We map farmland and quarries for clients. Our field crews need a small electric fixed-wing survey aircraft that one person can drive to a site, put together and fly with the cameras and battery packs that the crews already carry.

1. Thirty aircraft a year, at a middle price.
2. It carries one camera that looks straight down. The body is 120 x 67 x 45 mm and the lens 60 mm across and 34 mm long, with a 1/4-20 thread in a long side and USB-C in one end. It weighs 0.42 kg now; allow 0.5 kg. We charge and read it without taking it out.
3. It runs on our 22.2 V, 8 Ah packs: 70 x 58 mm, 137 to 143 mm long, 1.2 kg. The motor may draw 800 W.
4. One pack gives 45 minutes at 15 m/s.
5. Take-off mass is 5.0 kg, camera included.
6. Span is 2.5 m at most. Taken apart, no piece is longer than 1.2 m. The wings go on and come off by hand; small hand tools may serve for the rest.
7. It takes off and lands rolling on mown grass. It survives a touchdown at 1.5 m/s of sink, and standing level the propeller clears the ground by 60 mm.
8. The structure bears a 4 g pull-out.
9. A pilot flies the take-off by radio. After that it flies its grid alone and holds its airspeed in wind.
10. It bears drizzle and wet grass. We do not fly in rain.
11. One action from outside makes the motor dead, while navigation stays on.
12. The maker is a short-run workshop. It does not laminate composites, this volume pays for no moulds, and its printer takes shells of about half a metre.

# The design

## What the flight and the grass ask for

Battery and camera alone take 1.6 to 1.7 kg. I expect the finished aircraft to weigh about 5.7 kg, above the target, so I size the structure on that. A 4 g pull-out is then about 220 N of lift on both wings. A hard touchdown I take as 130 N at each wheel. For the controls and the tail I assume a dive at 25 m/s, where the dynamic pressure is 0.5 x 1.225 x 25² = 383 Pa.

Cruise at 15 m/s sets the wing area. With 0.56 m² and a lift coefficient of 1.2, stall comes at √(2 x 56 / (1.225 x 0.56 x 1.2)) = 11.7 m/s.

## Span, tail and propeller

A span of 1.8 m with the same mean chord has about 0.45 m² and stalls at 13 m/s, too close to cruise. The full 2.5 m makes panels of about 1.16 m, which leaves almost nothing of the 1.2 m limit, and raises the bending at the root. I choose 2.2 m in two panels.

A pusher propeller keeps the nose clear, but a 14 inch propeller behind the pod sweeps 178 mm round its axis, just where a single boom has to run. That means two booms or a pylon. A tractor propeller lets one 22 mm carbon tube carry the tail.

A flat tailplane at boom height would ride about 100 mm above wet grass when parked. Two panels that rise at 27 degrees lift their tips by another 150 mm. The price is that pitch and yaw share the same travel.

The axles stand about 180 mm ahead of the balance point, so the aircraft rests on a skid under the tail and does not tip on its nose in grass.

## Shells without moulds

Laminated shells are out, and so is any formed shell that needs tooling. The pod is printed in PA12 with a 1.2 mm wall, 2.8 mm at rims and under the gear. Its main body is split into two lengths to suit the printer. They overlap by 15 mm at the sides, with four M3 bolts, glue and two bonded straps. Shells are printed standing or along the diagonal of the powder bed.

A plywood frame inside takes the concentrated loads. It is laser-cut, 3 mm thick, and 6 mm in the firewall, motor plate and gear plate. Tabs and slots place the pieces, and a jig lines them up within their play of 0.3 mm, or 1.4 mm across the firewall's slots.

## A wing that comes apart by hand

A printed wing fails twice: a 1 m panel does not fit the printer, and 1.2 mm nylon over 0.9 m² of skin weighs 1.1 kg. Birch plywood of 0.8 mm weighs about 0.5 kg. It lies on eight ribs and eight spruce stringers a side, with its face grain along the span so that it bends round the section.

A carbon joiner of 20 x 17 mm, 800 mm long, carries both panels. Lift of 110 N a side acts about 0.47 m out, and the pod wall stands at 0.075 m, so the moment is 43 N m. Over a section modulus of 375 mm³ that is 115 MPa, well below the 500 or so that woven carbon bears in compression. Where the joiner ends, 17.5 N m remain if the lift is spread as an ellipse. The 16 x 14 mm spar would carry them alone at 105 MPa.

A 6 mm rod 110 mm behind the joiner sets the incidence. One thumb screw a side, reached through a snap-on hatch, holds each panel. The electrical plug mates as the panel slides home.

## Motor and its mount

The motor gives 60 / (2π x 370) = 0.026 N m per ampere. At full throttle, standing, I expect 30 A, which is 0.77 N m and 25.2 x 30 = 756 W. That lies above the motor's rated 0.6 N m but under its 0.9 N m peak, so it is for take-off only. Thrust is about 32 N.

The propeller turns at up to 8,300 rpm, or 138 Hz. A cantilevered plate would be simple but soft. A closed plywood box, 91 mm long, gives about 700 N/mm by estimate. Under 0.38 kg that is √(700,000 / 0.38) / 2π = 216 Hz. Two blades also shake it twice a turn, which meets 216 Hz at 6,480 rpm; the box must be made stiffer, or that speed shown harmless, before release.

The propeller is left-hand, so its stud is left-hand too and drag tightens the nut. Two 3 mm pins carry the torque. Cooling air enters above and below the spinner, passes the motor and leaves under the belly, below the electronics deck.

## Ailerons and ruddervators

An aileron is 698 mm long with a chord of 40 mm. With a hinge-moment coefficient of 0.3 it needs 0.3 x 383 x 0.698 x 0.04² = 0.13 N m. The 20 mm horn and 16 mm arm bring this to 0.10 N m at the servo, which is rated 0.18 and stalls at 0.54. A ruddervator needs 0.04 N m from a servo rated 0.13. Surfaces are solid spruce on pinned nylon hinges, four on each aileron and three on each ruddervator.

## Landing gear

The legs are one bow of 7075-T6 strip, 4 mm thick and 36 mm wide at the root. The wheel's middle is 192 mm outside the edge of its seat, so 130 x 192 / 96 = 260 MPa. Through the bolt holes, if the bolts relieve nothing, it is 347 MPa. Yield is about 500. The wheels turn freely on brass bushes and carry no drive.

## Boom and tail

The tail panels total 0.079 m². At a lift coefficient of 0.8 the dive gives 0.8 x 383 x 0.079 = 24 N; I take 25. At 478 mm from the mouth of the boom's socket that is 12 N m on a modulus of 331 mm³, or 36 MPa. The boom slides into a reamed aluminium socket and is keyed by one M3 cross bolt. Panels and fin are hollow printed nylon; a stainless sole takes the wear of the ground.

## Camera, battery and leads

The camera hangs on four silicone balls of 1.5 N/mm. With its cradle it bounces at about 16 Hz, far below the propeller. The lens has 9.5 mm to the window.

The battery lies on a sled with five places 9 mm apart. Each step moves the balance by 1.2 x 9 / 5.7 = 1.9 mm.

Aileron leads run through slots in the ribs. Tail leads run inside the boom to one keyed plug. Leads that pass the battery are tied to the tray. The satellite receiver sits 213 mm behind the telemetry radio, and no magnet holds the hatch near its compass. An air data probe hangs under the left wing, 320 mm out, clear of the propeller's 178 mm radius.

A power board of our own measures and fuses the motor's supply and feeds servos and avionics; so far only its plate and sockets are drawn, and its circuit must still be designed. Motor, servos, the other electronics, carbon and glass tubes, wheels, propeller and fasteners are bought.

## Building and servicing it

The frame is glued up first. The front shell slides over it from ahead and the rear shell from behind; then come straps, root fairings and wing tubes. The tail is built on its boom and bolted in, followed by gear, power board, speed controller, motor, cowl, autopilot and radios, camera and belly. Propeller, wings, battery, hatches and arming plug come last. Each servo comes out on its cover together with its plug.

## Check against the brief

- Thirty a year at a middle price: not costed; parts and working hours are still to be priced. No moulds are needed, and the longest printed shell is 446 mm.
- Camera: fit met; whether the 60 mm port clips the corners of a wide picture is to be tested, and the port widened if it does. With 0.5 kg the lens may drop 8.6 mm of its 9.5 in a hard landing, by estimate; to be tested, and cradle and shelf stiffened if it touches. Charging and reading in place: met, by a socket under the centre hatch.
- Packs of 137 to 143 mm: met; the sled's 149 mm less two 6 mm pads leaves 137, and 143 squeezes each pad by 3. Motor power: 756 W expected; to be tested.
- Endurance: 178 Wh x 0.8 / 150 W = 57 minutes; the 150 W is to be tested.
- Mass of 5.0 kg: missed, about 5.7 kg by estimate. It costs stall margin. Pack and camera are yours, so 0.7 kg would have to come out of our structure and equipment: will you take 5.7 kg, or pay for a lighter airframe?
- Span: met, 2,204 mm of 2,500. Longest piece: met, a wing panel of about 1,015 mm of 1,200. Wings by hand: met, by one thumb screw a side. A battery change needs a 2 mm key for the front hatch.
- Propeller clearance of 60 mm: met, about 75 mm with the legs unloaded and nearly 70 mm, by estimate, with the weight on them. Touchdown at 1.5 m/s: to be drop-tested. It brings 0.5 x 5.7 x 1.5² = 6.4 J, and if tyres and grass take little of that, the wheels see more than 130 N. That force must first be worked out from the bow's stiffness, and the bow redrawn if the 347 MPa at its holes then pass yield.
- 4 g: the tubes hold. Where only the long stringers stiffen it, the upper skin buckles at about 2.3 MPa. If all the others ended at the inner servo rib, it would carry 2.0 MPa there, a factor of 1.15 where aircraft ask 1.5. So the two upper ones run on to the outer servo rib, for under 3 g. On that way the moment falls from 8.8 to 5.5 N m and the chord from 253 to 244 mm, which leaves 2.0 x 5.5 / 8.8 x (253 / 244)² = 1.34 MPa, a factor of 1.7; to be load-tested.
- Rolling on mown grass, take-off by radio, grid flight and airspeed: to be tested.
- Drizzle and wet grass: to be tested. The hatches have no gaskets, so rain would get in. Drizzle can take the same way, so for that test and for every flight in drizzle the hatch seams must be taped over while the skin is dry, and again after each battery change. The cooling inlets stay open, and their air passes speed controller and camera: neither has a splash guard in the model yet, and both need one.
- Motor dead by one action: met, by an arming plug on the left wall that leaves the electronics on.

design.py (build123d, millimetres) builds the pieces and their assembly, and ends with product, the parts list, where each made piece names the folder of its shop programs. Its other words: bodies: what moves as one, the first standing still; joins: how the copies of a body hold; joints: a tree, each at 0 in the pose drawn; loops: pins that close a linkage; rolls: how it runs on the floor; cables: drawn only; order: each copy with the way it comes from, and how far; show: about six seconds of the product at work; along: threaded on before the wire is fixed; yearly: how many are made in a year; spec: the ratings, loads, sizes and flows of such a product; drives: what moves each axis; tools: tool points with their payload; balances: it walks, flies, swims or balances. Part 1 of 4:

FILE: design.py
"""Electric fixed-wing survey UAV: pod and boom, plug-in wings, V-tail, tractor propeller, two fixed wheels.

x forward from the wing's root leading edge, y toward the left wing, z up. Heights count from the boom's axis.
Handed pieces are drawn for the left side. Of a pair, copy 1 is the left one and copy 2 the right one.
"""
import math
from bisect import bisect
from functools import cache
from types import SimpleNamespace as Sizes

from build123d import *


BOOM_HEIGHT = 242  # boom axis above the floor
GLUE = 0.1  # bond line
PLAY = 0.3  # of tabs, tubes and plugs that are bonded into cut or sintered holes; a jig lines them up
GRIP = 0.03
PLY, THICK_PLY = 3, 6
M4_CLEAR, WIDE_WASHER = 4.5, (15, 4.3, 1)
TEE_NUT = Sizes(d=4, pitch=0.7, hole=5.5, barrel=5.3, height=6, flange=15, t=1.1, prong=4.5, prong_w=3)  # M4, in the 6 mm plywood
BOARD_NUT = Sizes(d=3, pitch=0.5, hole=4.3, barrel=4.1, height=4, flange=10, t=1, prong=2.5, prong_w=2)  # M3 tee nut, under the tray
LOW = (Align.CENTER, Align.CENTER, Align.MIN)
HIGH = (Align.CENTER, Align.CENTER, Align.MAX)

POD_ROWS = [  # x, half width, bottom, top, fullness (2 is an ellipse), height of the widest line
    (-597, 12.5, -12.5, 12.5, 2, 0), (-537, 25, -25, 24, 2.1, 0), (-490, 38, -37, 35, 2.3, 0), (-443, 51, -47, 44, 2.5, 0),
    (-400, 60, -53, 51, 2.7, 0), (-370, 65, -60, 55, 2.8, 0), (-338, 70, -81, 58, 2.9, 0), (-300, 73, -101, 60, 3, 0),
    (-240, 75, -116, 62, 3.2, 0), (-160, 75, -121, 63, 3.2, 0), (-80, 75, -117, 64, 3.2, 0), (-20, 75, -106, 64, 3.2, 0),
    (17, 74.5, -91, 64, 3.2, 0), (42, 74, -76, 64, 3.2, 0), (66, 73.5, -66, 64, 3.2, 0), (90, 73, -63, 64, 3.2, 0),
    (200, 70, -63, 64, 3.2, 0), (245, 66, -60, 62, 3, 0), (290, 57, -54, 58, 2.7, 2), (325, 45, -44, 50, 2.4, 5),
    (343, 34, -32, 42, 2.1, 8), (351, 26, -18, 37, 2, 10)]
CONE_TIP, NOSE = POD_ROWS[0][0], POD_ROWS[-1][0]
WALL = 1.2
SEAT = WALL + 0.15  # depth of the rebates in which covers lie
RIM = 2.8  # wall at rebates and spigots
SEAM, LIP, MARGIN = 0.4, 7, 3  # gap round a cover, width of its rebate, thickened wall beside it
COWL_X, COWL_LAP = 200, 13
SPLICE_X, SPLICE_LAP, SPLICE_Z = -166, 15, (-6, 24)  # where the two lengths overlap
SPLICE_BOLT_Z = (2, 16)  # two M3 bolts through each lap, under the root fairing
FLOAT = 1.5  # the root fairings set the pitch of the wing's tubes; behind the splice the pod gives them this much each way
SPLICE_STRAP = Sizes(length=60, t=2.5, z=(26, 40))  # carries the tail's bending across that joint
HATCHES = {  # rear x, front x, half widths and corner radii there, the end that has the tongue
    "front": (-17, 182, 62, 61, 32, 36, 1), "centre": (-230, -34, 61, 61, 26, 28, 1), "rear": (-415, -254, 49, 56, 26, 8, -1)}
HATCH_SCREWS = {"front": (14, 58), "rear": (-261, 51)}  # x, y
# Two sprung arms under the centre hatch snap round a strike: on with 13 N, off with 15, against 5 N of suction. No magnet lies near the compass
SNAP = Sizes(x=(-217, -208), root=1.9, tip=1.3, barb=0.8, gap=0.2, lead_in=2)
SNAP_RIB = Sizes(x=(-221, -201), z=59)  # the arms stand on a rib across the hatch, so that they bend and not its skin
STRIKE = Sizes(half_width=8, z=(47, 57), beam_x=(-235, -224), beam_z=54)  # hangs on a cross beam under the rim
NAIL_NOTCH = (4, 16, 58)  # length, width and floor; a fingernail lifts the centre hatch here
BELLY_X, BELLY_Z, BELLY_RAKE = (-376, 59), -21, 27
BELLY_SCREWS = (-290, -120)  # x of those in the sides
COWL_SCREW_Z = 32
INLET = (34, 14, 47, 23)  # width, height, z and depth of the cut for the upper cooling inlet; 216 mm2 of it face the stream
CHIN_INLET = (30, 18, -29, 27)  # the same under the spinner, 519 mm2
BAFFLE = Sizes(z=-34, bore=52, length=16)  # along the thrust line; all the air passes through the motor or along its bell
OUTLETS, OUTLET = (-344, -330, -316, -302, -288), (50, 7)  # x and size of the cooling outlets under the belly
DRAIN_D, DRAINS = 3, {"cowl": (217, 325), "pod": (131, 153), "belly": (-236, -204)}  # x of the low points, level and parked
AERIAL = [(-408, 33), (-422, 31), (-442, 22), (-487, 6), (-532, -12)]  # x, z of the receiver's aerial, taped along the right of the tail cone
REAR_NEST, BELLY_NEST = (0, -36, 0), (0, 40, 0)  # how the two long shells lie in the printer

# ---- Frame inside the pod
DECK_Z = -8  # top of tray and shelf
MAIN_FORMER_X, WING_FORMER_X, BOOM_FORMER_X, CONE_FORMER_X = -89, -219, -392, -506  # rear faces
FORMER_TOP = 30
TRAY_TABS, SHELF_TABS, STAND_TABS = (40, 20), (14, 14), (46, 16)  # y and width
BATTERY, BATTERY_X = (140, 70, 58), 39  # 6S 8 Ah pack, in the middle of its five places: the aircraft then balances at 30 % of the mean chord
# The pack lies between two foam pads on a sled, which takes packs 137 to 143 long. The sled's pegs drop into a row of holes in the tray,
# and the straps hold both down. Each step moves the centre of gravity 2 mm
SLED = Sizes(width=BATTERY[1], t=2, wall=2.5, height=18, window=(50, 44), peg=5, peg_at=(-5, 22), pitch=9, places=5)
BATTERY_PAD = Sizes(size=(56, 14), t=6, squeeze=1.5)
STRAP_X, STRAP_W, STRAP_T = (8, 59), 20, 1.2
CAMERA, CAMERA_X, LENS = (120, 67, 45), -165, (60, 34)
# Four hollow silicone balls of 1.5 N/mm under 0.47 kg sag 3 mm at 4 g; with the cradle's own give they bounce at 16 Hz, a sixth of the propeller's speed in cruise
DAMPER, DAMPER_AT = Sizes(ball=16, height=10, neck=8, groove=3, flange=12, lip=2, wall=1.2), (38, 44)
DAMPER_DROP = DAMPER.height + DAMPER.groove  # from the shelf's underside to the cradle's
CATCH_Y, CATCH_GAP, CATCH_HOLE = 49, 3.5, 8.5  # two bolts hang free through the cradle, and catch it if a damper tears
CRADLE = Sizes(t=2.5, radius=2.5, size=(96, 114), window=(56, -32), flange=42, drop=32, screw=24, hole=6.6)
TRIPOD = Sizes(d=6.35, pitch=1.27, socket=5.5, screw=7)  # 1/4-20 UNC to ISO 1222: the screw stands 4.5 out of the flange
USB = Sizes(shell=(8.25, 2.4), depth=6.65, grip=(12, 6.4, 22), port=(-15, -24))  # USB-C; port: y and z on the camera's front end
SERVICE_SOCKET, SERVICE_AT = (22, 12, 14), (-142, -31)  # under the centre hatch: charges the camera's cell and reads its card
WINDOW_D, WINDOW_T, WINDOW_Z, PORT_D = 66, 3, -115.5, 60
PAD, PAD_T = 24, 2
AUTOPILOT, AUTOPILOT_X = (84, 44, 12), -160
CONTROLLER, CONTROLLER_AT = (34, 70, 14), (2, -122)  # on the motor box's right cheek: down from the thrust line, and along it
PHASE_BODY, PHASE_NOSE = (21, 8, 10), (18, 6)  # MR60 plug on the motor's leads
GPS, GPS_AT = (38, 38, 12), (-284, 27)
RECEIVER, RECEIVER_AT = (40, 26, 12), (-338, -30)
RADIO, RADIO_AT, ANTENNA_H = (52, 28, 12), (-71, -4), 44  # ahead of the wing joiner, 210 mm from the satellite receiver
SMA = Sizes(at=(RADIO[0] / 2, 6, RADIO[2] / 2), d=6.35, pitch=0.706, length=8, free=2)  # SMA socket, 1/4-36 UNS
TIE_AT, TIE_LOOP = (55, 50), (10, PLY + 3.2)  # on each side, holds the leads that pass the battery down on the tray
SERVO_PLUG, SIGNAL_PLUG, PLUG_DEPTH = (8, 2.6, 14), (4.2, 10, 7), 5
EXTENSION = (10, 4.2, 16)  # socket of a servo's extension lead
TAIL_PLUG = Sizes(socket=(13, 9, 16), nose=(10, 6.6), depth=8, body=(12, 8, 18))  # one keyed 6-pole plug serves both tail servos
SERVO_PORTS = [(-35, y) for y in (15, -15, 3, -3)] + [(35, y) for y in (-15, -9, -3)]  # ailerons, ruddervators, throttle, 6 V in for each pair
SIGNAL_PORTS = [(22, 12), (-14, 14), (-14, -14), (22, -12), (10, 14), (-2, 14)]  # supply and sense, GPS, receiver, radio, camera, air data
ARMING_AT, ARMING_PLINTH = (166, 26), 3.5  # x, z on the left wall
XT60_BODY, XT60_NOSE, XT60_PITCH, XT60_HOLES = (16, 8.6), (13.6, 6.2), 7.2, 25  # XT60 panel socket

# ---- Nose. Depths count along the thrust line from the back of the spinner
SPINNER_AT, DOWN_THRUST = (NOSE + 4, 0, 12), 2
SPINNER_D, BACKPLATE_T, BACKPLATE_RIM, BACKPLATE_BORE = 51, 5, 3.5, 8.1
SPINNER_LINE = [(24.2, 14), (19.6, 27), (12.5, 39), (5.5, 47)]  # radius, height
SPINNER_LENGTH, SPINNER_WALL, SPINNER_SCREW_R, SPINNER_SCREW_Z, FLUTE_ANGLE = 50, 1.5, 17, 13, 55
SPINNER_BOSS = 9  # round each screw, 0.5 clear of the propeller's hub
PROP_HUB, PROP_POSE = (24, 11), 92  # 14 x 7 inch; it turns anticlockwise, seen from behind
BLADE = [(6, 15, 8, 8), (27, 16, 5.5, 26), (50, 21, 4, 27), (80, 20, 3.2, 19), (115, 16, 2.4, 14), (148, 11, 1.7, 11), (168, 6.5, 1.2, 10), (178, 3, 0.8, 9)]  # radius, chord, thickness, angle
# The adapter is bolted to the motor's bell and drives backplate and propeller by two pins. Its stud is M8 left-hand, so that the propeller's drag tightens the nut
ADAPTER = Sizes(d=24, body=11, stud=31, thread=8, bore=5, reamed=7, drill=4.8, drilled=8, circle=16)
DRIVE_PIN = Sizes(d=3, length=20, seat=2.98, slip=3.1)
MOTOR = Sizes(d=42.5, length=50, front=-ADAPTER.body, base=38, stator=35, holes=25, shaft=6, face=5.8)  # 4250 outrunner, 4 x M3 on 25 behind and on 16 in front
SHAFT_R = 2.49  # the 5 mm shaft, whose end centres the adapter
CROSS_T, CROSS_HUB, CROSS_ARM, CROSS_PITCH = 3, 36, 11, 38
CROSS_Z = MOTOR.front - MOTOR.length - CROSS_T
MOTOR_BOX = Sizes(length=91, half_width=36, half_height=30, gusset=58, tab=24, cheek_tabs=((-20, 14), (46, 18)), lid_tabs=(14, 16))
BOX_FRONT = CROSS_Z - THICK_PLY
FIREWALL_Z = BOX_FRONT - MOTOR_BOX.length  # its front face
TAB_SLOT = PLY + 1.4  # the narrowest that the beam cuts through the firewall; the box bears on the slots' outer sides
FIREWALL_SLOT = (26, 13)  # behind the speed controller: its plugs pass, then a foam grommet shuts it round the leads
CONTROLLER_LEADS, GROMMET_SQUEEZE = ((-8, 4), (-1, 4), (8, 2)), 0.5  # place and diameter of plus, minus and throttle
# Cooling air and spray leave the cowl under the deck only, away from board and battery: down from the thrust line, y, height, width
FIREWALL_VENTS = ((51, 0, 30, 50), (46, -49, 20, 14))
# Two flats and two notches pass the shell's rims, gear seat and bosses; the shell's shoulder laps over those above the deck
FIREWALL_EDGE = Sizes(flats=(-57, 56), notch_z=52, notch_r=12, lap=3)
FIREWALL_NOTCHES = [(side * HATCH_SCREWS["front"][1], FIREWALL_EDGE.notch_z) for side in (1, -1)]
BOARD = Sizes(size=(104, 48), corner=3, t=1.6, x=160, spacer=5, holes=[(47, 19.8), (-47, 19.8), (17, -2.6), (-17, -2.6)])  # power board, under the front hatch
BOARD_POWER = {"battery": (36, 12, 90), "arming": (-7, 17.5, 0), "motor": (-27, 12, 90)}  # XT60 sockets: x, y and angle; all plugs face up
BOARD_PLUGS = {"wing servos": (-29, -1.6), "tail servos": (5, -1.6), "autopilot": (38, -1.6)}
BOARD_XT60_H, SUPPLY_SOCKET, SENSE_SOCKET = 9, (7.4, 5.8, 7), (13.9, 4.5, 6)  # the last two are JST XH 2-pole and PH 6-pole

AXLE_X, WHEEL_D, WHEEL_W, HUB_D, WHEEL_BORE, AXLE_HOLE = 78, 70, 22, 41, 6, 4.2
BOW = Sizes(x=100, top=-65, t=4, radius=26, flat=41, angle=35, out=216, root=36, foot=20)  # bends of 6.5 thicknesses stretch it 7 %
GEAR_BOLTS = (18, 52)  # pitch along x and y
GEAR_PLATE, GEAR_PLATE_Z, GEAR_TAB = (50, 76), -58, 30
GEAR_DOUBLER = (45, 150, (-160, -25))  # thick floor round the gear: rear x, front x, heights
GEAR_HAUNCH = [(GEAR_PLATE[1] / 2, BOW.top), (48, -61.5), (58, -49.5)]  # y, z
BUSH = Sizes(flange=10, collar=2.5, length=25, bore=4.2, journal=WHEEL_BORE - 0.06)

ROOT_Y, TIP_Y, CAP = 93, 1090, 12
ROOT_CHORD, TAPER, SWEEP, DIHEDRAL, WING_Z = 295, 0.088, 0.058, 0.012, 1  # slopes per mm of span
SKIN = 0.8  # face grain along the span
FOIL = [(100, 0), (69, 6.1), (53, 7.85), (40, 8.6), (29, 8.6), (19.5, 7.8), (11, 6.25), (4, 3.85), (-1.3, -0.9),
        (4.8, -2.9), (12, -3.5), (24, -3.5), (100, 0)]  # corners between the bends, % of chord: 12 % thick, 3 % camber
NOSE_CORNER, NOSE_R, NOSE_STRIP = 8, 3, 10
SKIN_START = 5.4  # from the nose corner
TRAILING_STRIP = 14
RIBS = [ROOT_Y, 245, 397.5, 570, 665, 805, 945, TIP_Y - PLY]  # inboard faces
NOTCH_Y = RIBS[2] + PLY
STRINGER, STRINGER_Y = (3, 5), ROOT_Y + THICK_PLY + 2  # spruce: width and depth; where they begin
STRINGERS = {  # the rib at which they end; for each the flat that it lies under, % of chord, and whether it lies on its side to clear tubes and servo
    "Long stringer": (7, [(4, 24.25, False), (2, 46.5, False), (1, 61, True), (10, 18, False), (11, 38.5, True)]),
    "Middle stringer": (4, [(3, 34.5, True), (0, 77.5, False)]),  # keep the upper skin from buckling
    "Short stringer": (3, [(11, 60, False)])}  # ends at the servo's bay
RIB_SLOTS = ((5.5, 15.5), (48.5, 58))  # % of chord; the rear one takes the leads
TUBE_Z, JOINER_X, REAR_SPAR_X = 11, -100, -210
JOINER, SLEEVE, REAR_SPAR, REAR_JOINER = (20, 17, 800), (22, 20.2), (8, 6.2), (6, 495)  # outside, bore, length
SPAR, SPAR_X, SPAR_Z, SPAR_RISE = (16, 14), -125, 9.5, 0.009
SPAR_LENGTH, REAR_SPAR_LENGTH = TIP_Y + 4 - ROOT_Y, RIBS[1] + PLY - ROOT_Y
WING_SCREW_X, WING_PLUG_X, WING_PLUG, FAIRING_Y = -182, -146, (16, 8), 70
KEEPER = Sizes(bore=3.5, cord=1.5, y=91, room=7.5, back=7)  # an O-ring keeps each wing screw in the pod, and lets it back out this far
PROBE = Sizes(y=320, percent=51.5, ears=21, middle=0, bay_y=(-22, 22), case=(18, 26, 9), mast=(20, 40), tube=(5, 80))  # air data probe under the left wing, clear of the slipstream

BOOM, BOOM_X = (22, 20), (-365, -1045)  # it slides into its socket against a stop, and comes out for transport
SOCKET_TUBE, SOCKET_BORE, SOCKET_MOUTH = (25, 1.5), 22.2, 24  # outside and wall, reamed bore, countersink
CONE_SEAT = Sizes(solid=30, lip=13, gap=2, bore=22.6)  # the cone's solid tip centres the socket's mouth; its lip only guides the boom
BUNG = Sizes(nose=16, tip=18.6, collar=21.8, spigot=24, recess=0.5, room=7.5, way=5, way_y=5.7)  # bonded in the boom's mouth
BOOM_BOLT_X, HUB_PIN_X, KEY_HOLE = -377, -1030, 3.1  # two upright holes in the boom key the tail square to the wing
BOOM_STOP, HUB_PIN = Sizes(d=30, room=23, lip=15.5, t=2.5, seat=16, feet=(27, 42)), (3, 26)
BOOM_SCREW_X = -589  # two nylon screws take up the boom's play in the cone's tip
HUB_X, TAIL_HUB_D = (-971, -1099), 24.5
V_ANGLE, TAIL_ROOT, TAIL_TIP = 27, 21, 338  # each panel's rise; stations along it
TAIL_NOSE, TAIL_SWEEP, TAIL_HINGE, HINGE_SWEEP = -981, 0.27, -1108, 0.07
TAIL_THICK, TAIL_WALL = (0.10, 0.11), 0.9  # share of chord at root and tip
TAIL_RIBS, TAIL_FLANGE, TAIL_CAP = (94, 146, 198, 245, 292), 1.5, (1.2, 4)  # open frames; the tip cap's plate and spigot
TAIL_ROD, TAIL_PIN, ROD_START, TAIL_LEAD_X = (6, -1071, 200), (3, -1090, 36), 4, -1060  # diameter, x, length
FIN_ROOT, FIN_TIP = (-972, 124, 0), (-1077, 63, -105)  # leading edge x, chord, z
FIN_THICK = 0.085
SHOE_Z, SHOE_HEEL = -100, (-1139, -104)  # where the skid shoe meets the fin; x and z of its sole's rear end
SOLE = Sizes(width=7, t=1.5, radius=2, flat=55, toe=11)  # stainless runner, which lies flat on the ground when parked
SHOE_SCREW_AT = (-1089.5, 3.5, -96.5)  # on the fin's left side

# ---- Controls. A servo lies flat on its cover, with its shaft parallel to the hinge
HINGE_GAP, HINGE_LAND, HINGE_BEVEL = 0.6, 1.2, 27
HINGE_LEG, HINGE_D, HINGE_RECESS = 14, 3, (5, 2.4)
FALSE_SPAR_W = 8
HORN_BASE, HORN_X, HORN_SCREWS, HORN_T = (13, 16), -10.5, 9, 1.6
PLATE_T, PLATE_THREAD = 2, 4  # nut plate, and its two tapped bosses
HORN_HOLE = (2.2, 15)  # drill and depth
SERVO_AHEAD, COVER_T, SERVO_RIM, SERVO_BOSS = 66, 1.2, 4, 7
CLEVIS, PUSHROD = Sizes(reach=18, fork=9, gap=1.8, wide=4.6, high=5.4, tapped=8.5), 42
AILERON = Sizes(chord=40, station=637, span=(-233, 465), hinges=(-195, -30, 200, 425), travel=20, horn=20, arm=16, screw=16, edge=GLUE + SKIN,
                case=(32.5, 17), up=7, down=21, ears=44, holes=39, axis=8.5, spline=5.8, drive=dict(rated=0.18, peak=0.54, speed=500))
RUDDERVATOR = Sizes(chord=33, station=55, span=(-32, 282), hinges=(30, 135, 250), travel=25, horn=15, arm=14, screw=12, edge=0.6,
                    case=(23.5, 12), up=5, down=17, ears=32.5, holes=28, axis=6, spline=4.8, half_angle=5.1, cover_z=-7.9,
                    drive=dict(rated=0.13, peak=0.38, speed=460))
EAR_T, COLLAR_H, ARM_T, ARM_GAP = 2.2, 3, 1.5, 3.5
CLIP = Sizes(x=4.5, y=7.6, z=7, t=1, barb=0.6, length=10)  # holds the extension socket on the cover, so that the plug comes out with the servo


# ================================================================ helpers

def across(place):
    """The same place on the other side, for a piece that is symmetric about its own XZ plane, or for its mirrored twin."""
    p = Plane(place)
    return Plane(*(Vector(v.X, -v.Y, v.Z) for v in (p.origin, p.x_dir, p.z_dir))).location


def both(*places):
    """These places on the left side, then on the right."""
    return [*places, *map(across, places)]


def at(place, x=0, y=0, z=0):
    return (place * Pos(x, y, z)).position


def way(place, x=0, y=0, z=0):
    return at(place, x, y, z) - place.position


def block(x, y, z):
    """The box between two values on each axis."""
    return Solid.make_box(*(abs(b - a) for a, b in (x, y, z)), Plane((min(x), min(y), min(z))))


def peg(d, z0, z1, place=Location()):
    return place * Solid.make_cylinder(d / 2, z1 - z0, Plane.XY.offset(z0))


def grid(dx, dy):
    return [(i * dx / 2, j * dy / 2) for i in (1, -1) for j in (1, -1)]


def mirrored(shape):
    with BuildPart() as twin:
        add(shape)
        mirror(about=Plane.XZ, mode=Mode.REPLACE)
    return twin.part


def nested(shape, turn):
    """A long shell, lying along the diagonal of the printer's room."""
    with BuildPart() as shell:
        add(shape, rotation=turn)
    return shell.part


def turned(*profile):
    """A solid of revolution about Z through (radius, z) points."""
    with BuildPart() as body:
        with BuildSketch(Plane.XZ):
            Polygon(*profile, align=None)
        revolve(axis=Axis.Z)
    return body.part


def drilled(d, depth, place):
    """What a 118 degree drill takes out along -Z of that place."""
    return place * turned((0, 5), (d / 2, 5), (d / 2, -depth), (0, -depth - 0.3 * d))


def tube(outside, bore, length):
    with BuildPart() as stock:
        with BuildSketch():
            Circle(outside / 2)
            if bore:
                Circle(bore / 2, mode=Mode.SUBTRACT)
        extrude(amount=length)
    return stock.part


ALONG_X, ALONG_Y, FLIP = Rot(0, 90, 0), Rot(-90, 0, 0), Rot(0, 180, 0)  # turn a piece's Z that way, or over
CRAFT = Pos(0, 0, BOOM_HEIGHT)
THRUST = Pos(SPINNER_AT) * Rot(0, 90 + DOWN_THRUST, 0)  # Z forward, X down
FIREWALL = THRUST * Pos(0, 0, FIREWALL_Z - THICK_PLY)
BOARD_SEAT = Pos(BOARD.x, 0, DECK_Z) * Rot(0, 0, 90)


# ================================================================ pod

def pod_curve(x):
    """Half width, bottom, top, fullness and widest line at x, on curves that never overshoot the rows."""
    xs = [row[0] for row in POD_ROWS]
    k = min(max(bisect(xs, x) - 1, 0), len(xs) - 2)
    step = xs[k + 1] - xs[k]
    t, values = (x - xs[k]) / step, []
    for column in list(zip(*POD_ROWS))[1:]:
        rates = [(b - a) / (x1 - x0) for a, b, x0, x1 in zip(column, column[1:], xs, xs[1:])]
        slopes = [rates[0], *(2 * p * q / (p + q) if p * q > 0 else 0 for p, q in zip(rates, rates[1:])), rates[-1]]
        values.append((1 - t) ** 2 * ((1 + 2 * t) * column[k] + t * step * slopes[k]) + t * t * ((3 - 2 * t) * column[k + 1] + (t - 1) * step * slopes[k + 1]))
    return values


def pod_point(x, angle, depth=0):
    """The point that lies depth under the skin, at an angle round the section: 0 is the left side, 90 the top."""
    here, ahead, behind = pod_curve(x), pod_curve(x + 1), pod_curve(x - 1)
    half, bottom, top = (here[k] + sign * depth * math.hypot(1, (ahead[k] - behind[k]) / 2) for k, sign in enumerate((-1, 1, -1)))
    full, mid = here[3:]
    c, s = math.cos(math.radians(angle)), math.sin(math.radians(angle))
    r = (abs(c / half) ** full + abs(s / ((top if s > 0 else bottom) - mid)) ** full) ** (-1 / full)
    return Vector(x, r * c, mid + r * s)


def pod_angle(x, y=None, z=None, depth=0):
    """The angle at which the left side passes that height, or the top that y."""
    low, high = (0, 90) if z is None else (-90, 90)
    for _ in range(20):
        p = pod_point(x, (low + high) / 2, depth)
        low, high = ((low + high) / 2, high) if (p.Y > y if z is None else p.Z < z) else (low, (low + high) / 2)
    return low


def on_pod(x, angle):
    """A place on the skin, with Z outward and X forward."""
    along, around = pod_point(x + 1, angle) - pod_point(x - 1, angle), pod_point(x, angle + 1) - pod_point(x, angle - 1)
    return Plane(pod_point(x, angle), along, around.cross(along)).location


def pod_section(x, depth=0):
    """The outline across X: a left and a right curve that meet level at the keel and the crown."""
    points, step = [pod_point(x, -90 + 180 * k / 16, depth) for k in range(17)], math.pi / 16
    ends = [(0, step * (pod_curve(x)[4] - p.Z), 0) for p in (points[0], points[-1])]
    left = Edge.make_spline(points, ends, parameters=list(range(17)), scale=False)
    return Wire([left, left.mirror(Plane.XZ)])


@cache
def pod_body(rear, front, depth=0):
    """All that lies deeper than this under the skin, between two stations."""
    step = 16 if front < COWL_X + 50 else 6
    stations = [x for x in range(CONE_TIP, NOSE, step) if rear + step / 2 < x < front - step / 2]
    return Solid.make_loft([pod_section(x, depth) for x in (rear, *stations, front)])


def pod_skin(zone):
    """The part of the skin that lies in a zone."""
    rear, front = zone.bounding_box().min.X - 4, zone.bounding_box().max.X + 4
    return (pod_body(rear, front) & zone) - pod_body(rear, front, WALL)


def hatch_zone(name, grow=0):
    rear, front, rear_y, front_y, rear_r, front_r, _ = HATCHES[name]
    with BuildPart() as zone:
        with BuildSketch(Plane.XY.offset(20 - grow)) as plan:
            Polygon((rear - grow, -rear_y - grow), (front + grow, -front_y - grow), (front + grow, front_y + grow), (rear - grow, rear_y + grow), align=None)
            fillet(plan.vertices().group_by(Axis.X)[0], rear_r + grow)
            fillet(plan.vertices().group_by(Axis.X)[-1], front_r + grow)
        extrude(amount=60)
    return zone.part


def belly_zone(grow=0):
    (rear, front), top = BELLY_X, BELLY_Z + grow
    with BuildPart() as zone:
        with BuildSketch(Plane.XZ):
            Polygon((front + grow, top), (rear + BELLY_RAKE - 0.4 * grow, top), (rear - grow, BELLY_Z - BELLY_RAKE + 0.4 * grow), (rear - grow, -150 - grow), (front + grow, -150 - grow), align=None)
        extrude(amount=100 + grow, both=True)
    return zone.part


def station(rear, front, z=(-140, 100)):
    return block((rear, front), (-90, 90), z)


COVER_SCREWS = {  # M3 button heads in heat-set inserts
    "cowl": both(*(on_pod(COWL_X + 6.5, pod_angle(COWL_X + 6.5, z=z)) for z in (COWL_SCREW_Z, -COWL_SCREW_Z))),
    **{name: both(on_pod(x, pod_angle(x, y=y))) for name, (x, y) in HATCH_SCREWS.items()},
    "belly": both(*(on_pod(x, pod_angle(x, z=BELLY_Z - 4)) for x in BELLY_SCREWS)) + [on_pod(BELLY_X[0] + 4.5, -90), on_pod(BELLY_X[1] - 4.5, -90)]}
SCREW_SEAT, INSERT_TOP = -0.2, -1.8
ARMING = on_pod(ARMING_AT[0], pod_angle(ARMING_AT[0], z=ARMING_AT[1])) * Pos(0, 0, ARMING_PLINTH)
BOOM_SCREW = Pos(BOOM_SCREW_X, BOOM[0] / 2 + 4.5, 0) * ALONG_Y  # the face of its boss
SPLICE_BOLTS = both(*(on_pod(SPLICE_X + SPLICE_LAP / 2, pod_angle(SPLICE_X + SPLICE_LAP / 2, z=z)) for z in SPLICE_BOLT_Z))
AERIAL_PORT = across(on_pod(AERIAL[0][0], pod_angle(AERIAL[0][0], z=AERIAL[0][1])))


def pod_shell(rear, front, rims, rebates, beams=()):
    """A length of the pod: the wall is thickened at rims, sunk at rebates, and solid at beams."""
    start = max(rear - 1, CONE_TIP + CONE_SEAT.solid)
    with BuildPart() as room:
        add(pod_body(start, front + 1, WALL))
        add([zone - pod_body(start - 1, front + 2, RIM) for zone in rims], mode=Mode.SUBTRACT)
        for beam in beams:
            add(beam, mode=Mode.SUBTRACT)
    with BuildPart() as shell:
        add(pod_body(rear, front))
        add(room.part, mode=Mode.SUBTRACT)
        add([zone - pod_body(start - 1, front + 2, SEAT) for zone in rebates], mode=Mode.SUBTRACT)
    return shell.part


def insert_bosses(rear, front):
    """Bosses and holes for the cover screws between two stations."""
    places = [p for group in COVER_SCREWS.values() for p in group if rear < p.position.X < front]
    return [peg(8, -7, -2.1, p) for p in places], [peg(4, -7.5, 1, p) for p in places]


def side_hole(d, x, z=TUBE_Z):
    return peg(d, -100, 100, Pos(x, 0, z) * ALONG_Y)


def side_slot(d, x):
    with BuildPart() as slot:
        with BuildSketch(Plane.XZ):
            with Locations((x, TUBE_Z)):
                SlotCenterToCenter(2 * FLOAT, d)
        extrude(amount=100, both=True)
    return slot.part


def drains(name):
    return [peg(DRAIN_D, -3, 5, Pos(pod_point(x, -90))) for x in DRAINS[name]]


def make_pod_front():
    bosses, holes = insert_bosses(SPLICE_X, NOSE)
    e = FIREWALL_EDGE
    with BuildPart() as shoulder:  # the firewall's thrust bears on it, and it shuts the gaps round the firewall's edge
        add(peg(200, 0, 2.5, THRUST * Pos(0, 0, FIREWALL_Z)) & pod_body(COWL_X - 16, COWL_X + 8, RIM - 0.7))
        with BuildSketch(Plane.YZ.offset(COWL_X - 12)):
            add(former_face(COWL_X - 12, RIM + e.lap))
            between(-100, e.flats[1] - e.lap)
            with Locations(*FIREWALL_NOTCHES):
                Circle(e.notch_r + e.lap, mode=Mode.SUBTRACT)
        extrude(amount=14, mode=Mode.SUBTRACT)
    with BuildPart() as haunches:  # lead the bow's load into the walls
        with BuildSketch(Plane.YZ.offset(BOW.x)):
            Polygon(*GEAR_HAUNCH, *((-y, z) for y, z in reversed(GEAR_HAUNCH)), align=None)
        extrude(amount=GEAR_PLATE[0] / 2 + PLY, both=True)
        add(pod_body(*GEAR_DOUBLER[:2], WALL), mode=Mode.SUBTRACT)
    with BuildPart() as pads:  # seat of the gear bow, and plinth of the arming socket
        with BuildSketch(Plane.XY.offset(BOW.top)):
            with Locations((BOW.x, 0)):
                Rectangle(GEAR_PLATE[0] - 2, GEAR_PLATE[1] - 4)
        extrude(amount=GEAR_PLATE_Z - BOW.top)
        with BuildSketch(ARMING):
            RectangleRounded(XT60_HOLES + 10, 15, 3)
        extrude(amount=-ARMING_PLINTH - 0.8)
    holes += [peg(M4_CLEAR, -70, -50, Pos(BOW.x + x, y)) for x, y in grid(*GEAR_BOLTS)] + [peg(3.4, -5, 1, place) for place in SPLICE_BOLTS]
    holes += [Pos(BOW.x, 0, GEAR_PLATE_Z) * Box(GEAR_PLATE[0] + 1, GEAR_PLATE[1] + 1, THICK_PLY, align=LOW)]  # flat for the gear plate
    holes += [ARMING * Box(XT60_BODY[0] + 0.4, XT60_BODY[1] + 0.4, 20), *(peg(1.7, -10, 1, ARMING * Pos(side * XT60_HOLES / 2, 0)) for side in (1, -1))]
    with BuildPart() as pod:
        add(pod_shell(SPLICE_X, COWL_X + COWL_LAP,
                      [hatch_zone("front", MARGIN), hatch_zone("centre", MARGIN), belly_zone(MARGIN), station(COWL_X - 14, COWL_X + 20), station(*GEAR_DOUBLER)],
                      [hatch_zone("front", SEAM), hatch_zone("centre", SEAM), belly_zone(SEAM), station(COWL_X - SEAM, COWL_X + 22)]))
        add([hatch_zone("front", -LIP), hatch_zone("centre", -LIP), belly_zone(-LIP - 2)], mode=Mode.SUBTRACT)
        add([shoulder.part, haunches.part, pads.part, *bosses])
        add([*holes, *drains("pod"), side_hole(SLEEVE[0] + PLAY, JOINER_X), side_hole(10, WING_PLUG_X + 1)], mode=Mode.SUBTRACT)
    return pod.part


def make_pod_rear():
    bosses, holes = insert_bosses(CONE_TIP, SPLICE_X)
    end, (low, high) = SPLICE_X - GLUE, SPLICE_Z
    with BuildPart() as strike:
        with BuildSketch(Plane.XZ):
            Polygon((STRIKE.beam_x[0] + 1, STRIKE.z[1]), (STRIKE.beam_x[0] + 1, STRIKE.beam_z), (STRIKE.beam_x[1], STRIKE.z[0]),
                    (SNAP.x[1] + 2, STRIKE.z[0]), (SNAP.x[1] + 2, STRIKE.z[0] + 4), (STRIKE.beam_x[1], STRIKE.z[1]), align=None)
        extrude(amount=STRIKE.half_width, both=True)
    c, lip, seat = CONE_SEAT, CONE_SEAT.bore / 2, (SOCKET_TUBE[0] + PLAY) / 2
    bore = turned((0, -1), (lip + 0.8, -1), (lip, 0.6), (lip, c.lip), (seat, c.lip), (seat, c.solid - 4), (seat + 2.5, c.solid + 1), (0, c.solid + 1))
    bosses += [strike.part] + [peg(7, -4, 0, place) for place in both(BOOM_SCREW)]
    holes += [peg(4, -6, 1, place) for place in both(BOOM_SCREW)]
    holes += [Pos(CONE_TIP, 0, 0) * ALONG_X * bore, peg(3.5, -4, 1, AERIAL_PORT), *(peg(3.4, -5, 1, place) for place in SPLICE_BOLTS)]
    holes += [peg(7.6, -8, -RIM, place) for place in SPLICE_BOLTS]  # flats for the washers
    holes += [Pos(HATCHES["centre"][0], 0, NAIL_NOTCH[2]) * Box(*NAIL_NOTCH[:2], 10, align=LOW)]
    with BuildPart() as pod:
        add(pod_shell(CONE_TIP, SPLICE_X + SPLICE_LAP,
                      [hatch_zone("centre", MARGIN), hatch_zone("rear", MARGIN), belly_zone(MARGIN),
                       station(SPLICE_X - 6, SPLICE_X + 20, (low - 1, high + 1)), station(WING_FORMER_X - 2, REAR_SPAR_X + REAR_SPAR[0] + FLOAT, (DECK_Z + 1, FORMER_TOP))],
                      [hatch_zone("centre", SEAM), hatch_zone("rear", SEAM), belly_zone(SEAM), station(end, SPLICE_X + 22, (low - 2, high + 2))],
                      [station(*STRIKE.beam_x, (STRIKE.beam_z, 100))]))
        add([hatch_zone("centre", -LIP), hatch_zone("rear", -LIP), belly_zone(-LIP - 2), station(end, SPLICE_X + 24, (-140, low)), station(end, SPLICE_X + 24, (high, 100))], mode=Mode.SUBTRACT)
        add(bosses)
        add([*holes, side_slot(REAR_SPAR[0] + PLAY, REAR_SPAR_X), side_slot(11, WING_SCREW_X)], mode=Mode.SUBTRACT)
    return nested(pod.part, REAR_NEST)


def screw_seats(name):
    return [peg(3.4, -4, 1, p) + peg(6.2, SCREW_SEAT, 2, p) for p in COVER_SCREWS.get(name, [])]


def make_cowl():
    b = BAFFLE
    with BuildPart() as baffle:
        add([peg(200, b.z - WALL, b.z, THRUST), peg(b.bore + 2 * WALL, b.z - b.length, b.z, THRUST)])
        add(peg(b.bore, b.z - b.length, b.z, THRUST), mode=Mode.SUBTRACT)
    with BuildPart() as cowl:
        add(pod_body(COWL_X, NOSE))
        add(pod_body(COWL_X - 1, NOSE - WALL, WALL) - baffle.part, mode=Mode.SUBTRACT)
        for width, height, z, depth in (INLET, CHIN_INLET):
            with BuildSketch(Plane.YZ.offset(NOSE + 1)):
                with Locations((0, z)):
                    RectangleRounded(width, height, 5)
            extrude(amount=-depth, mode=Mode.SUBTRACT)
        add([peg(36, -10, 0, THRUST), *screw_seats("cowl"), *drains("cowl")], mode=Mode.SUBTRACT)
    return cowl.part


def hatch_edge(name):
    """The middle of the edge whose tongue hooks under the rim."""
    return on_pod(HATCHES[name][HATCHES[name][-1] > 0], 90)


def hatch(name):
    out = HATCHES[name][-1]
    with BuildPart() as lid:
        add(pod_skin(hatch_zone(name)))
        with BuildSketch(Plane(hatch_edge(name) * Rot(90, 0, 0))):  # tongue
            Polygon(*[(-out * x, z) for x, z in ((LIP + 0.8, -0.6), (LIP + 5, -0.6), (LIP + 5, -RIM - 2.2), (3.5, -RIM - 2.2), (3.5, -RIM - 0.9), (LIP + 0.8, -RIM - 0.7))], align=None)
        extrude(amount=10, both=True)
        if name == "centre":
            add(station(*SNAP_RIB.x, (SNAP_RIB.z, 100)) & pod_body(SNAP_RIB.x[0] - 4, SNAP_RIB.x[1] + 4, WALL / 2))
            s, z, root = SNAP, STRIKE.z[0], SNAP_RIB.z + 0.8
            inner, barb = STRIKE.half_width + s.gap, STRIKE.half_width - s.barb
            land = z - s.barb - 0.4  # the barb's return face lies at 45 degrees against the strike's edge
            arm = [(inner - 0.8, root), (inner, root - 1.6), (inner, z + s.gap), (barb, z - s.barb), (barb, land), (inner, land - s.lead_in),
                   (inner + s.tip, land - s.lead_in), (inner + s.tip, z), (inner + s.root, root - 1.6), (inner + s.root + 0.8, root)]
            with BuildSketch(Plane.YZ.offset(s.x[0])):
                Polygon(*arm, align=None)
                mirror(about=Plane.YZ)
            extrude(amount=s.x[1] - s.x[0])
        else:
            add(screw_seats(name), mode=Mode.SUBTRACT)
    return lid.part


def make_front_hatch():
    return hatch("front")


def make_centre_hatch():
    return hatch("centre")


def make_rear_hatch():
    return hatch("rear")


def make_belly_fairing():
    window, length = Pos(CAMERA_X, 0, WINDOW_Z), (BELLY_X[0] - 60, BELLY_X[1] + 60)
    with BuildPart() as belly:
        add(pod_body(*length) & belly_zone())
        add(pod_body(*length, WALL) - peg(WINDOW_D + 5, -10, WINDOW_T, window), mode=Mode.SUBTRACT)
        add(peg(PORT_D, -10, 1, window) + peg(WINDOW_D + 2, 0, 5, window), mode=Mode.SUBTRACT)  # camera port
        with BuildSketch(Plane.XY.offset(-60)):
            with Locations(*[(x, 0) for x in OUTLETS]):
                SlotOverall(*OUTLET, rotation=90)
        extrude(amount=-60, mode=Mode.SUBTRACT)
        add([*screw_seats("belly"), *drains("belly")], mode=Mode.SUBTRACT)
    return nested(belly.part, BELLY_NEST)


# ================================================================ plywood frame

def former_face(x, depth=SEAT):
    """The pod's inside at x, with y across and z up."""
    return Plane.YZ.offset(x).to_local_coords(Face(pod_section(x, depth)))


def make_splice_strap():
    s = SPLICE_STRAP
    with BuildPart() as strap:
        with BuildSketch():
            add(former_face(SPLICE_X - s.length / 2, WALL + GLUE))
            add(former_face(SPLICE_X - s.length / 2, WALL + GLUE + s.t), mode=Mode.SUBTRACT)
            with Locations((0, s.z[0])):
                Rectangle(90, s.z[1] - s.z[0], align=Align.MIN, mode=Mode.INTERSECT)
        extrude(amount=s.length / 2, both=True)
    return strap.part


def deck_face(rear, front):
    """The pod's inside at the height of the deck."""
    xs = [rear + (front - rear) * k / 12 for k in range(13)]
    side = [pod_point(x, pod_angle(x, z=DECK_Z - PLY, depth=SEAT), SEAT) for x in xs]
    left, right = (Edge.make_spline([(p.X, s * p.Y, 0) for p in side]) for s in (1, -1))
    return Face(Wire([right, Edge.make_line(right @ 1, left @ 1), left, Edge.make_line(left @ 0, right @ 0)]))


def tabs(x, length, sizes):
    """A pair of tabs of a deck, centred on x."""
    with Locations((x, sizes[0]), (x, -sizes[0])):
        Rectangle(length, sizes[1])


def deck_slots(sizes):
    """Their slots in a former."""
    with Locations((sizes[0], DECK_Z - PLY / 2), (-sizes[0], DECK_Z - PLY / 2)):
        Rectangle(sizes[1] + PLAY, PLY + PLAY, mode=Mode.SUBTRACT)


def stand_slots(x, sizes):
    """Slots in a deck for a former whose rear face is at x."""
    with Locations((x + PLY / 2, sizes[0]), (x + PLY / 2, -sizes[0])):
        Rectangle(PLY + PLAY, sizes[1] + PLAY, mode=Mode.SUBTRACT)


def tee_nut_holes(*spots, size=TEE_NUT):
    """A hole for the barrel and slits for the prongs, which would split the birch."""
    with Locations(*spots):
        Circle(size.hole / 2, mode=Mode.SUBTRACT)
        for angle in (45, -45):
            Rectangle(size.flange - 0.2, size.t + PLAY, rotation=angle, mode=Mode.SUBTRACT)


def between(low, high, half=90):
    with Locations((0, (low + high) / 2)):
        Rectangle(2 * half, high - low, mode=Mode.INTERSECT)


DECK_ON_FIREWALL = (FIREWALL.position.Z - DECK_Z + PLY / 2) / math.cos(math.radians(DOWN_THRUST))
TRAY_FRONT = at(FIREWALL, DECK_ON_FIREWALL + PLY / 2).X
BULKHEAD_X = (BOW.x + GEAR_PLATE[0] / 2, BOW.x - GEAR_PLATE[0] / 2 - PLY)
BULKHEAD_TABS = (22, 16)
SLED_BAY = BATTERY[0] + 2 * (BATTERY_PAD.t - BATTERY_PAD.squeeze)  # between the sled's walls
CHEEK_Y, LID_DROP = MOTOR_BOX.half_width - PLY / 2, MOTOR_BOX.half_height - PLY / 2  # middles of the motor box's walls
CONTROLLER_Y = MOTOR_BOX.half_width + PAD_T  # of its underside
BOARD_STUDS = [BOARD_SEAT * Pos(x, y) for x, y in BOARD.holes]


def make_firewall():
    drop, b, inward = at(FIREWALL, z=THICK_PLY / 2).Z, MOTOR_BOX, (TAB_SLOT - PLY - PLAY) / 2
    with BuildPart() as wall:
        with BuildSketch():
            with Locations(Location((drop, 0), 90)):
                add(former_face(COWL_X - 4, RIM + 0.2))
                between(*FIREWALL_EDGE.flats)
                with Locations(*FIREWALL_NOTCHES):
                    Circle(FIREWALL_EDGE.notch_r, mode=Mode.SUBTRACT)
            with Locations((CONTROLLER_AT[0], -CONTROLLER_Y - CONTROLLER[2] / 2)):
                SlotOverall(*FIREWALL_SLOT, mode=Mode.SUBTRACT)
            for x, y, height, width in FIREWALL_VENTS:
                with Locations((x, y)):
                    RectangleRounded(height, width, 6, mode=Mode.SUBTRACT)
            with Locations((DECK_ON_FIREWALL, TRAY_TABS[0]), (DECK_ON_FIREWALL, -TRAY_TABS[0])):
                Rectangle(TAB_SLOT, TRAY_TABS[1] + PLAY, mode=Mode.SUBTRACT)
            for x, width in b.cheek_tabs:
                with Locations((x, CHEEK_Y - inward), (x, inward - CHEEK_Y)):
                    Rectangle(width + PLAY, TAB_SLOT, mode=Mode.SUBTRACT)
            with GridLocations(2 * (LID_DROP - inward), 2 * b.lid_tabs[0], 2, 2):
                Rectangle(TAB_SLOT, b.lid_tabs[1] + PLAY, mode=Mode.SUBTRACT)
        extrude(amount=THICK_PLY)
    return wall.part


def make_firewall_grommet():
    """Slit from one end, so that it opens round the leads; the squeeze shuts the slit."""
    length, width = (size + 2 * GROMMET_SQUEEZE for size in FIREWALL_SLOT)
    with BuildPart() as grommet:
        with BuildSketch():
            SlotOverall(length, width)
            for x, d in CONTROLLER_LEADS:
                with Locations((x, 0)):
                    Circle(d / 2, mode=Mode.SUBTRACT)
            with Locations((CONTROLLER_LEADS[0][0], 0)):
                Rectangle(length, GROMMET_SQUEEZE, align=(Align.MIN, Align.CENTER), mode=Mode.SUBTRACT)
        extrude(amount=THICK_PLY)
    return grommet.part


def make_motor_box_cheek():
    """x counts down from the thrust line, y forward from the firewall."""
    b = MOTOR_BOX
    with BuildPart() as cheek:
        with BuildSketch():
            Polygon((-b.half_height, 0), (b.gusset, 0), (b.half_height + PLY, b.length), (-b.half_height, b.length), align=None)
            for x, width in b.cheek_tabs:
                with Locations((x, 0)):
                    Rectangle(width, 2 * THICK_PLY)
            with Locations((0, b.length)):
                Rectangle(b.tab, 2 * THICK_PLY)
            with Locations((LID_DROP, b.length / 2), (-LID_DROP, b.length / 2)):
                Rectangle(PLY + PLAY, b.tab + PLAY, mode=Mode.SUBTRACT)
            with Locations((CONTROLLER_AT[0], CONTROLLER_AT[1] - FIREWALL_Z)):
                with GridLocations(CONTROLLER[0] + 3, 0, 2, 1):  # for the speed controller's tie
                    Rectangle(3, 5, mode=Mode.SUBTRACT)
        extrude(amount=PLY)
    return cheek.part


def make_motor_box_lid():
    """Top and bottom of the box: x across, y forward from the firewall."""
    b = MOTOR_BOX
    with BuildPart() as lid:
        with BuildSketch():
            with Locations((0, b.length / 2)):
                Rectangle(2 * (b.half_width - PLY), b.length)
                Rectangle(2 * b.half_width, b.tab)
                Circle(14, mode=Mode.SUBTRACT)
            with Locations((0, b.length)):
                Rectangle(b.tab, 2 * THICK_PLY)
            with GridLocations(2 * b.lid_tabs[0], 0, 2, 1):
                Rectangle(b.lid_tabs[1], 2 * THICK_PLY)
        extrude(amount=PLY)
    return lid.part


def make_motor_plate():
    b = MOTOR_BOX
    with BuildPart() as plate:
        with BuildSketch():
            Rectangle(2 * b.half_height, 2 * b.half_width)
            with GridLocations(2 * LID_DROP, 0, 2, 1):
                Rectangle(PLY + PLAY, b.tab + PLAY, mode=Mode.SUBTRACT)
            with GridLocations(0, 2 * CHEEK_Y, 1, 2):
                Rectangle(b.tab + PLAY, PLY + PLAY, mode=Mode.SUBTRACT)
            Circle(MOTOR.holes / 2 + 3.5, mode=Mode.SUBTRACT)  # clears the motor's screws
            tee_nut_holes(*grid(CROSS_PITCH, CROSS_PITCH))
        extrude(amount=THICK_PLY)
    return plate.part


def make_battery_tray():
    rear = MAIN_FORMER_X + PLY
    with BuildPart() as tray:
        with BuildSketch():
            add(deck_face(rear, TRAY_FRONT))
            with Locations((TRAY_FRONT, 72), (TRAY_FRONT, -72)):
                Circle(6, mode=Mode.SUBTRACT)  # clears the thick wall behind the cowl
            tabs(rear, 2 * PLY, TRAY_TABS)
            tabs(TRAY_FRONT, 2 * THICK_PLY, TRAY_TABS)
            for x in BULKHEAD_X:
                stand_slots(x, BULKHEAD_TABS)
            with Locations(*[(x, s * (BATTERY[1] / 2 + 1)) for x in STRAP_X for s in (1, -1)]):
                RectangleRounded(STRAP_W + 4, 4, 1, mode=Mode.SUBTRACT)
            with Locations((-26, 0), (BOW.x, 0)):
                RectangleRounded(34, 52, 8, mode=Mode.SUBTRACT)
            with Locations((BATTERY_X + SLED.peg_at[0], 0)):
                RectangleRounded(60, 24, 8, mode=Mode.SUBTRACT)
                with GridLocations(SLED.pitch, 2 * SLED.peg_at[1], SLED.places, 2):
                    Circle((SLED.peg + PLAY) / 2, mode=Mode.SUBTRACT)
            with Locations(*[(x, s * 54) for x in (-48, 14, BOW.x) for s in (1, -1)]):
                SlotOverall(46, 18, mode=Mode.SUBTRACT)
            with Locations((TIE_AT[0], TIE_AT[1]), (TIE_AT[0], -TIE_AT[1])):
                with GridLocations(0, TIE_LOOP[0] + 3, 1, 2):
                    Rectangle(5, 3, mode=Mode.SUBTRACT)
            tee_nut_holes(*[(p.position.X, p.position.Y) for p in BOARD_STUDS], size=BOARD_NUT)
        extrude(amount=PLY)
    return tray.part


def make_battery_sled():
    """Its underside lies on z = 0."""
    s, r = SLED, SLED.peg / 2
    with BuildPart() as sled:
        with BuildSketch(Plane.XZ):
            Rectangle(SLED_BAY + 2 * s.wall, s.t + s.height, align=(Align.CENTER, Align.MIN))
            with Locations((0, s.t)):
                RectangleRounded(SLED_BAY, 2 * s.height, 2, align=(Align.CENTER, Align.MIN), mode=Mode.SUBTRACT)
        extrude(amount=s.width / 2, both=True)
        fillet(sled.edges().filter_by(Axis.X).group_by(Axis.Z)[-1], 3)
        with BuildSketch():
            with GridLocations(SLED_BAY / 2 + 1, 0, 2, 1):
                RectangleRounded(*s.window, 8)
        extrude(amount=s.t, mode=Mode.SUBTRACT)
        with Locations((s.peg_at[0], s.peg_at[1]), (s.peg_at[0], -s.peg_at[1])):
            add(turned((0, 0), (r, 0), (r, 0.5 - PLY), (r - 0.5, -PLY), (0, -PLY)))
    return sled.part


def make_battery_pad():
    with BuildPart() as pad:
        with BuildSketch():
            RectangleRounded(*BATTERY_PAD.size, 2)
        extrude(amount=BATTERY_PAD.t)
    return pad.part

def make_avionics_shelf():
    rear = BOOM_FORMER_X + PLY
    with BuildPart() as shelf:
        with BuildSketch():
            add(deck_face(rear, MAIN_FORMER_X))
            tabs(MAIN_FORMER_X, 2 * PLY, SHELF_TABS)
            tabs(rear, 2 * PLY, TRAY_TABS)
            stand_slots(WING_FORMER_X, STAND_TABS)
            with Locations((rear, 0)):
                RectangleRounded(2 * (BUNG_X + BOOM_STOP.t + 1 - rear), BOOM_STOP.d, 1, mode=Mode.SUBTRACT)  # takes the boom's stop
            with Locations((CAMERA_X, 0)):
                with Locations(*grid(2 * DAMPER_AT[0], 2 * DAMPER_AT[1])):
                    Circle(DAMPER.neck / 2, mode=Mode.SUBTRACT)
                with GridLocations(0, 2 * CATCH_Y, 1, 2):
                    Circle(M4_CLEAR / 2, mode=Mode.SUBTRACT)
            with Locations((-142, 62), (-142, -62)):
                SlotOverall(30, 12, mode=Mode.SUBTRACT)  # pass the camera's trigger and USB leads
            with Locations((-266, -28)):
                RectangleRounded(68, 56, 10, mode=Mode.SUBTRACT)
        extrude(amount=PLY)
    return shelf.part


def make_main_former():
    with BuildPart() as frame:
        with BuildSketch():
            add(former_face(MAIN_FORMER_X + PLY))
            between(BELLY_Z + MARGIN + 0.5, FORMER_TOP)
            deck_slots(TRAY_TABS)
            deck_slots(SHELF_TABS)
            with Locations((0, 9.5)):
                RectangleRounded(124, 27, 6, mode=Mode.SUBTRACT)
        extrude(amount=PLY)
    return frame.part


def make_wing_former():
    with BuildPart() as frame:
        with BuildSketch():
            add(former_face(WING_FORMER_X, RIM + 0.15))
            between(DECK_Z, FORMER_TOP - 2)
            with Locations((STAND_TABS[0], DECK_Z), (-STAND_TABS[0], DECK_Z)):
                Rectangle(STAND_TABS[1], 2 * PLY)
            with Locations((0, DECK_Z)):
                RectangleRounded(68, 56, 10, mode=Mode.SUBTRACT)
            with Locations((52, 11), (-52, 11)):
                Circle(10, mode=Mode.SUBTRACT)
        extrude(amount=PLY)
    return frame.part


def make_boom_former():
    with BuildPart() as frame:
        with BuildSketch():
            add(former_face(BOOM_FORMER_X))
            between(-48, 22)
            deck_slots(TRAY_TABS)
            Circle((SOCKET_TUBE[0] + PLAY) / 2, mode=Mode.SUBTRACT)
            with Locations((0, -30)):
                SlotOverall(66, 20, mode=Mode.SUBTRACT)
            with Locations((36, 6), (-36, 6)):
                SlotOverall(28, 16, mode=Mode.SUBTRACT)
        extrude(amount=PLY)
    return frame.part


def make_cone_former():
    with BuildPart() as frame:
        with BuildSketch():
            add(former_face(CONE_FORMER_X))
            Circle((SOCKET_TUBE[0] + PLAY) / 2, mode=Mode.SUBTRACT)
        extrude(amount=PLY)
    return frame.part


def gear_bulkhead(x):
    with BuildPart() as bulkhead:
        with BuildSketch():
            add(former_face(x + PLY, RIM + 0.15))
            between(GEAR_PLATE_Z + 0.5, DECK_Z - PLY, 64)
            with Locations((BULKHEAD_TABS[0], DECK_Z - PLY), (-BULKHEAD_TABS[0], DECK_Z - PLY)):
                Rectangle(BULKHEAD_TABS[1], PLY, align=(Align.CENTER, Align.MIN))
            with Locations((0, GEAR_PLATE_Z)):
                Rectangle(GEAR_TAB + PLAY, 2 * THICK_PLY, mode=Mode.SUBTRACT)
            with Locations((0, -31)):
                SlotOverall(70, 20, mode=Mode.SUBTRACT)
        extrude(amount=PLY)
    return bulkhead.part


def make_front_gear_bulkhead():
    return gear_bulkhead(BULKHEAD_X[0])


def make_rear_gear_bulkhead():
    return gear_bulkhead(BULKHEAD_X[1])


def make_gear_plate():
    with BuildPart() as plate:
        with BuildSketch():
            Rectangle(*GEAR_PLATE)
            Rectangle(GEAR_PLATE[0] + 2 * PLY, GEAR_TAB)
            tee_nut_holes(*grid(*GEAR_BOLTS))
        extrude(amount=THICK_PLY)
    return plate.part


SOCKET_X = CONE_TIP + CONE_SEAT.lip + CONE_SEAT.gap  # its mouth; the cone former slides on it until the shell's taper seats it
SOCKET_LENGTH = BOOM_X[0] - SOCKET_X
BUNG_X = BOOM_X[0] + BUNG.nose  # the bung's front face, which meets the stop
TAIL_MOUTH = Plane((BUNG_X - BUNG.recess, 0, 0), (0, 1, 0), (1, 0, 0)).location  # of the socket in the bung


def make_boom_socket():
    """One reamed bore carries the boom, from the cone's tip to the stop."""
    r, bore, mouth = SOCKET_TUBE[0] / 2, SOCKET_BORE / 2, SOCKET_MOUTH / 2
    with BuildPart() as socket:
        add(turned((mouth, 0), (r, 0), (r, SOCKET_LENGTH), (bore, SOCKET_LENGTH), (bore, mouth - bore)))
        add(peg(KEY_HOLE, -20, 20, Pos(0, 0, BOOM_BOLT_X - SOCKET_X) * ALONG_X), mode=Mode.SUBTRACT)
    return socket.part


def make_boom_stop():
    """Caps the socket, and lets the tail's plug through. Its feet on the shelf set the cross bolt upright, and it keeps the bolt's nut."""
    s, bolt, end = BOOM_STOP, Pos(BOOM_BOLT_X, 0, 0), Pos(BOOM_X[0], 0, 0) * ALONG_X
    with BuildPart() as stop:
        with BuildSketch(Plane.YZ.offset(BOOM_FORMER_X + PLY)):
            Circle(s.d / 2)
        extrude(amount=BUNG_X + s.t - BOOM_FORMER_X - PLY)
        with Locations((BOOM_FORMER_X + PLY, 0, DECK_Z)):
            Box(*s.feet, PLY, align=(Align.MIN, Align.CENTER, Align.MIN))
        add(peg(10, -s.seat - 4, s.seat, bolt))
        add([peg(SOCKET_TUBE[0] + PLAY, -40, 0, end), peg(s.room, -1, BUNG.nose, end), peg(s.lip, 0, BUNG.nose + s.t + 1, end), peg(3.4, -30, 30, bolt)], mode=Mode.SUBTRACT)
        with BuildSketch(Plane(bolt).offset(-s.seat)):
            RegularPolygon((5.5 + PLAY) / 2, 6, major_radius=False)
        extrude(amount=-5, mode=Mode.SUBTRACT)
    return stop.part


def make_boom_bung():
    """Leads the boom in, and carries the tail's socket. The cross bolt passes through its solid web, with a closed way for a lead on each side.

    Z points forward from the boom's end, and Y up.
    """
    b, (width, height, length) = BUNG, TAIL_PLUG.socket
    spigot, floor = BOOM[1] / 2 - GLUE, b.nose - b.recess - length
    with BuildPart() as bung:
        add(turned((0, -b.spigot), (spigot - 0.8, -b.spigot), (spigot, 1.5 - b.spigot), (spigot, 0), (b.collar / 2, 0), (b.collar / 2, 2), (b.tip / 2, b.nose), (0, b.nose)))
        with BuildSketch(Plane.XY.offset(floor)):
            Rectangle(width + PLAY, height + PLAY)
        extrude(amount=length + b.recess, mode=Mode.SUBTRACT)
        with BuildSketch(Plane.XY.offset(floor)):
            SlotCenterToCenter(2 * b.way_y, b.way)
        extrude(amount=-b.room, mode=Mode.SUBTRACT)
        with BuildSketch(Plane.XY.offset(floor)):
            with GridLocations(2 * b.way_y, 0, 2, 1):
                Circle(b.way / 2)
        extrude(amount=-b.spigot, mode=Mode.SUBTRACT)
        add(peg(3.4, -20, 20, Pos(0, 0, BOOM_BOLT_X - BOOM_X[0]) * ALONG_Y), mode=Mode.SUBTRACT)
    return bung.part


def make_boom():
    with BuildPart() as boom:
        add(tube(*BOOM, BOOM_X[0] - BOOM_X[1]))
        add([peg(KEY_HOLE, -20, 20, Pos(0, 0, x - BOOM_X[1]) * ALONG_X) for x in (BOOM_BOLT_X, HUB_PIN_X)], mode=Mode.SUBTRACT)
    return boom.part


# ================================================================ wing

def wing_corners(y):
    """The corners of the section inside the skins, from the trailing edge over the top and back underneath."""
    span = y - ROOT_Y
    chord = ROOT_CHORD - TAPER * span
    return [Vector(-SWEEP * span - chord * u / 100, y, WING_Z + DIHEDRAL * span + chord * v / 100) for u, v in FOIL]


@cache
def wing_radii():
    """Each corner is rounded by the largest radius for which the tip has room."""
    p = wing_corners(TIP_Y)
    radii = [math.floor((min((b - a).length, (c - b).length) / 2 - SKIN) / math.tan(math.radians((b - a).get_angle(c - b)) / 2)) for a, b, c in zip(p, p[1:], p[2:])]
    radii[NOSE_CORNER - 1] = NOSE_R
    return [0, *radii, 0]


def wing_line(y, out, first=0, last=len(FOIL) - 1, trim=(0, 0)):
    """Flats and arcs from one corner to another, this far outside the ribs; trim shortens the two ends."""
    p, radii = wing_corners(y)[first:last + 1], wing_radii()[first + 1:last]
    ways = [(b - a).normalized() for a, b in zip(p, p[1:])]
    normals = [Vector(-w.Z, 0, w.X) for w in ways]
    here, edges = p[0] + ways[0] * trim[0] + normals[0] * out, []
    for corner, r, w0, w1, n0, n1 in zip(p[1:], radii, ways, ways[1:], normals, normals[1:]):
        centre = corner - w0 * r * math.tan(math.radians(w0.get_angle(w1)) / 2) - n0 * r
        a, b, c = (centre + n * (r + out) for n in (n0, (n0 + n1).normalized(), n1))
        edges += [Edge.make_line(here, a), Edge.make_three_point_arc(a, b, c)]
        here = c
    return [*edges, Edge.make_line(here, p[-1] - ways[-1] * trim[1] + normals[-1] * out)]


def wing_face(y, out, trim=0):
    edges = wing_line(y, out, trim=(trim, trim))
    return Face(Wire([*edges, Edge.make_line(edges[-1] @ 1, edges[0] @ 0)]))


def wing_normal(k):
    """Outward from the flat between corners k and k + 1."""
    root, tip = wing_corners(ROOT_Y), wing_corners(TIP_Y)
    return (root[k + 1] - root[k]).cross(tip[k] - root[k]).normalized()


def wing_edge(corner, y, forward):
    """A place on the line of that corner, with Y along it."""
    along = wing_corners(TIP_Y)[corner] - wing_corners(ROOT_Y)[corner]
    return Plane(wing_corners(y)[corner], forward, forward.cross(along)).location


def on_flat(k, percent, y):
    """The point at that share of the chord on the flat between corners k and k + 1."""
    a, b = wing_corners(y)[k:k + 2]
    return a + (b - a) * (percent - FOIL[k][0]) / (FOIL[k + 1][0] - FOIL[k][0])


def wing_depth(x, y):
    """Bottom and top of a rib at x."""
    p = wing_corners(y)
    return sorted(a.Z + (b.Z - a.Z) * (x - a.X) / (b.X - a.X) for a, b in zip(p, p[1:]) if min(a.X, b.X) <= x < max(a.X, b.X))


OUTSIDE = GLUE + SKIN
LEADING = wing_edge(NOSE_CORNER, ROOT_Y, wing_normal(NOSE_CORNER - 1) + wing_normal(NOSE_CORNER))
NOSE_ANGLE = 90 - wing_normal(NOSE_CORNER - 1).get_angle(wing_normal(NOSE_CORNER)) / 2
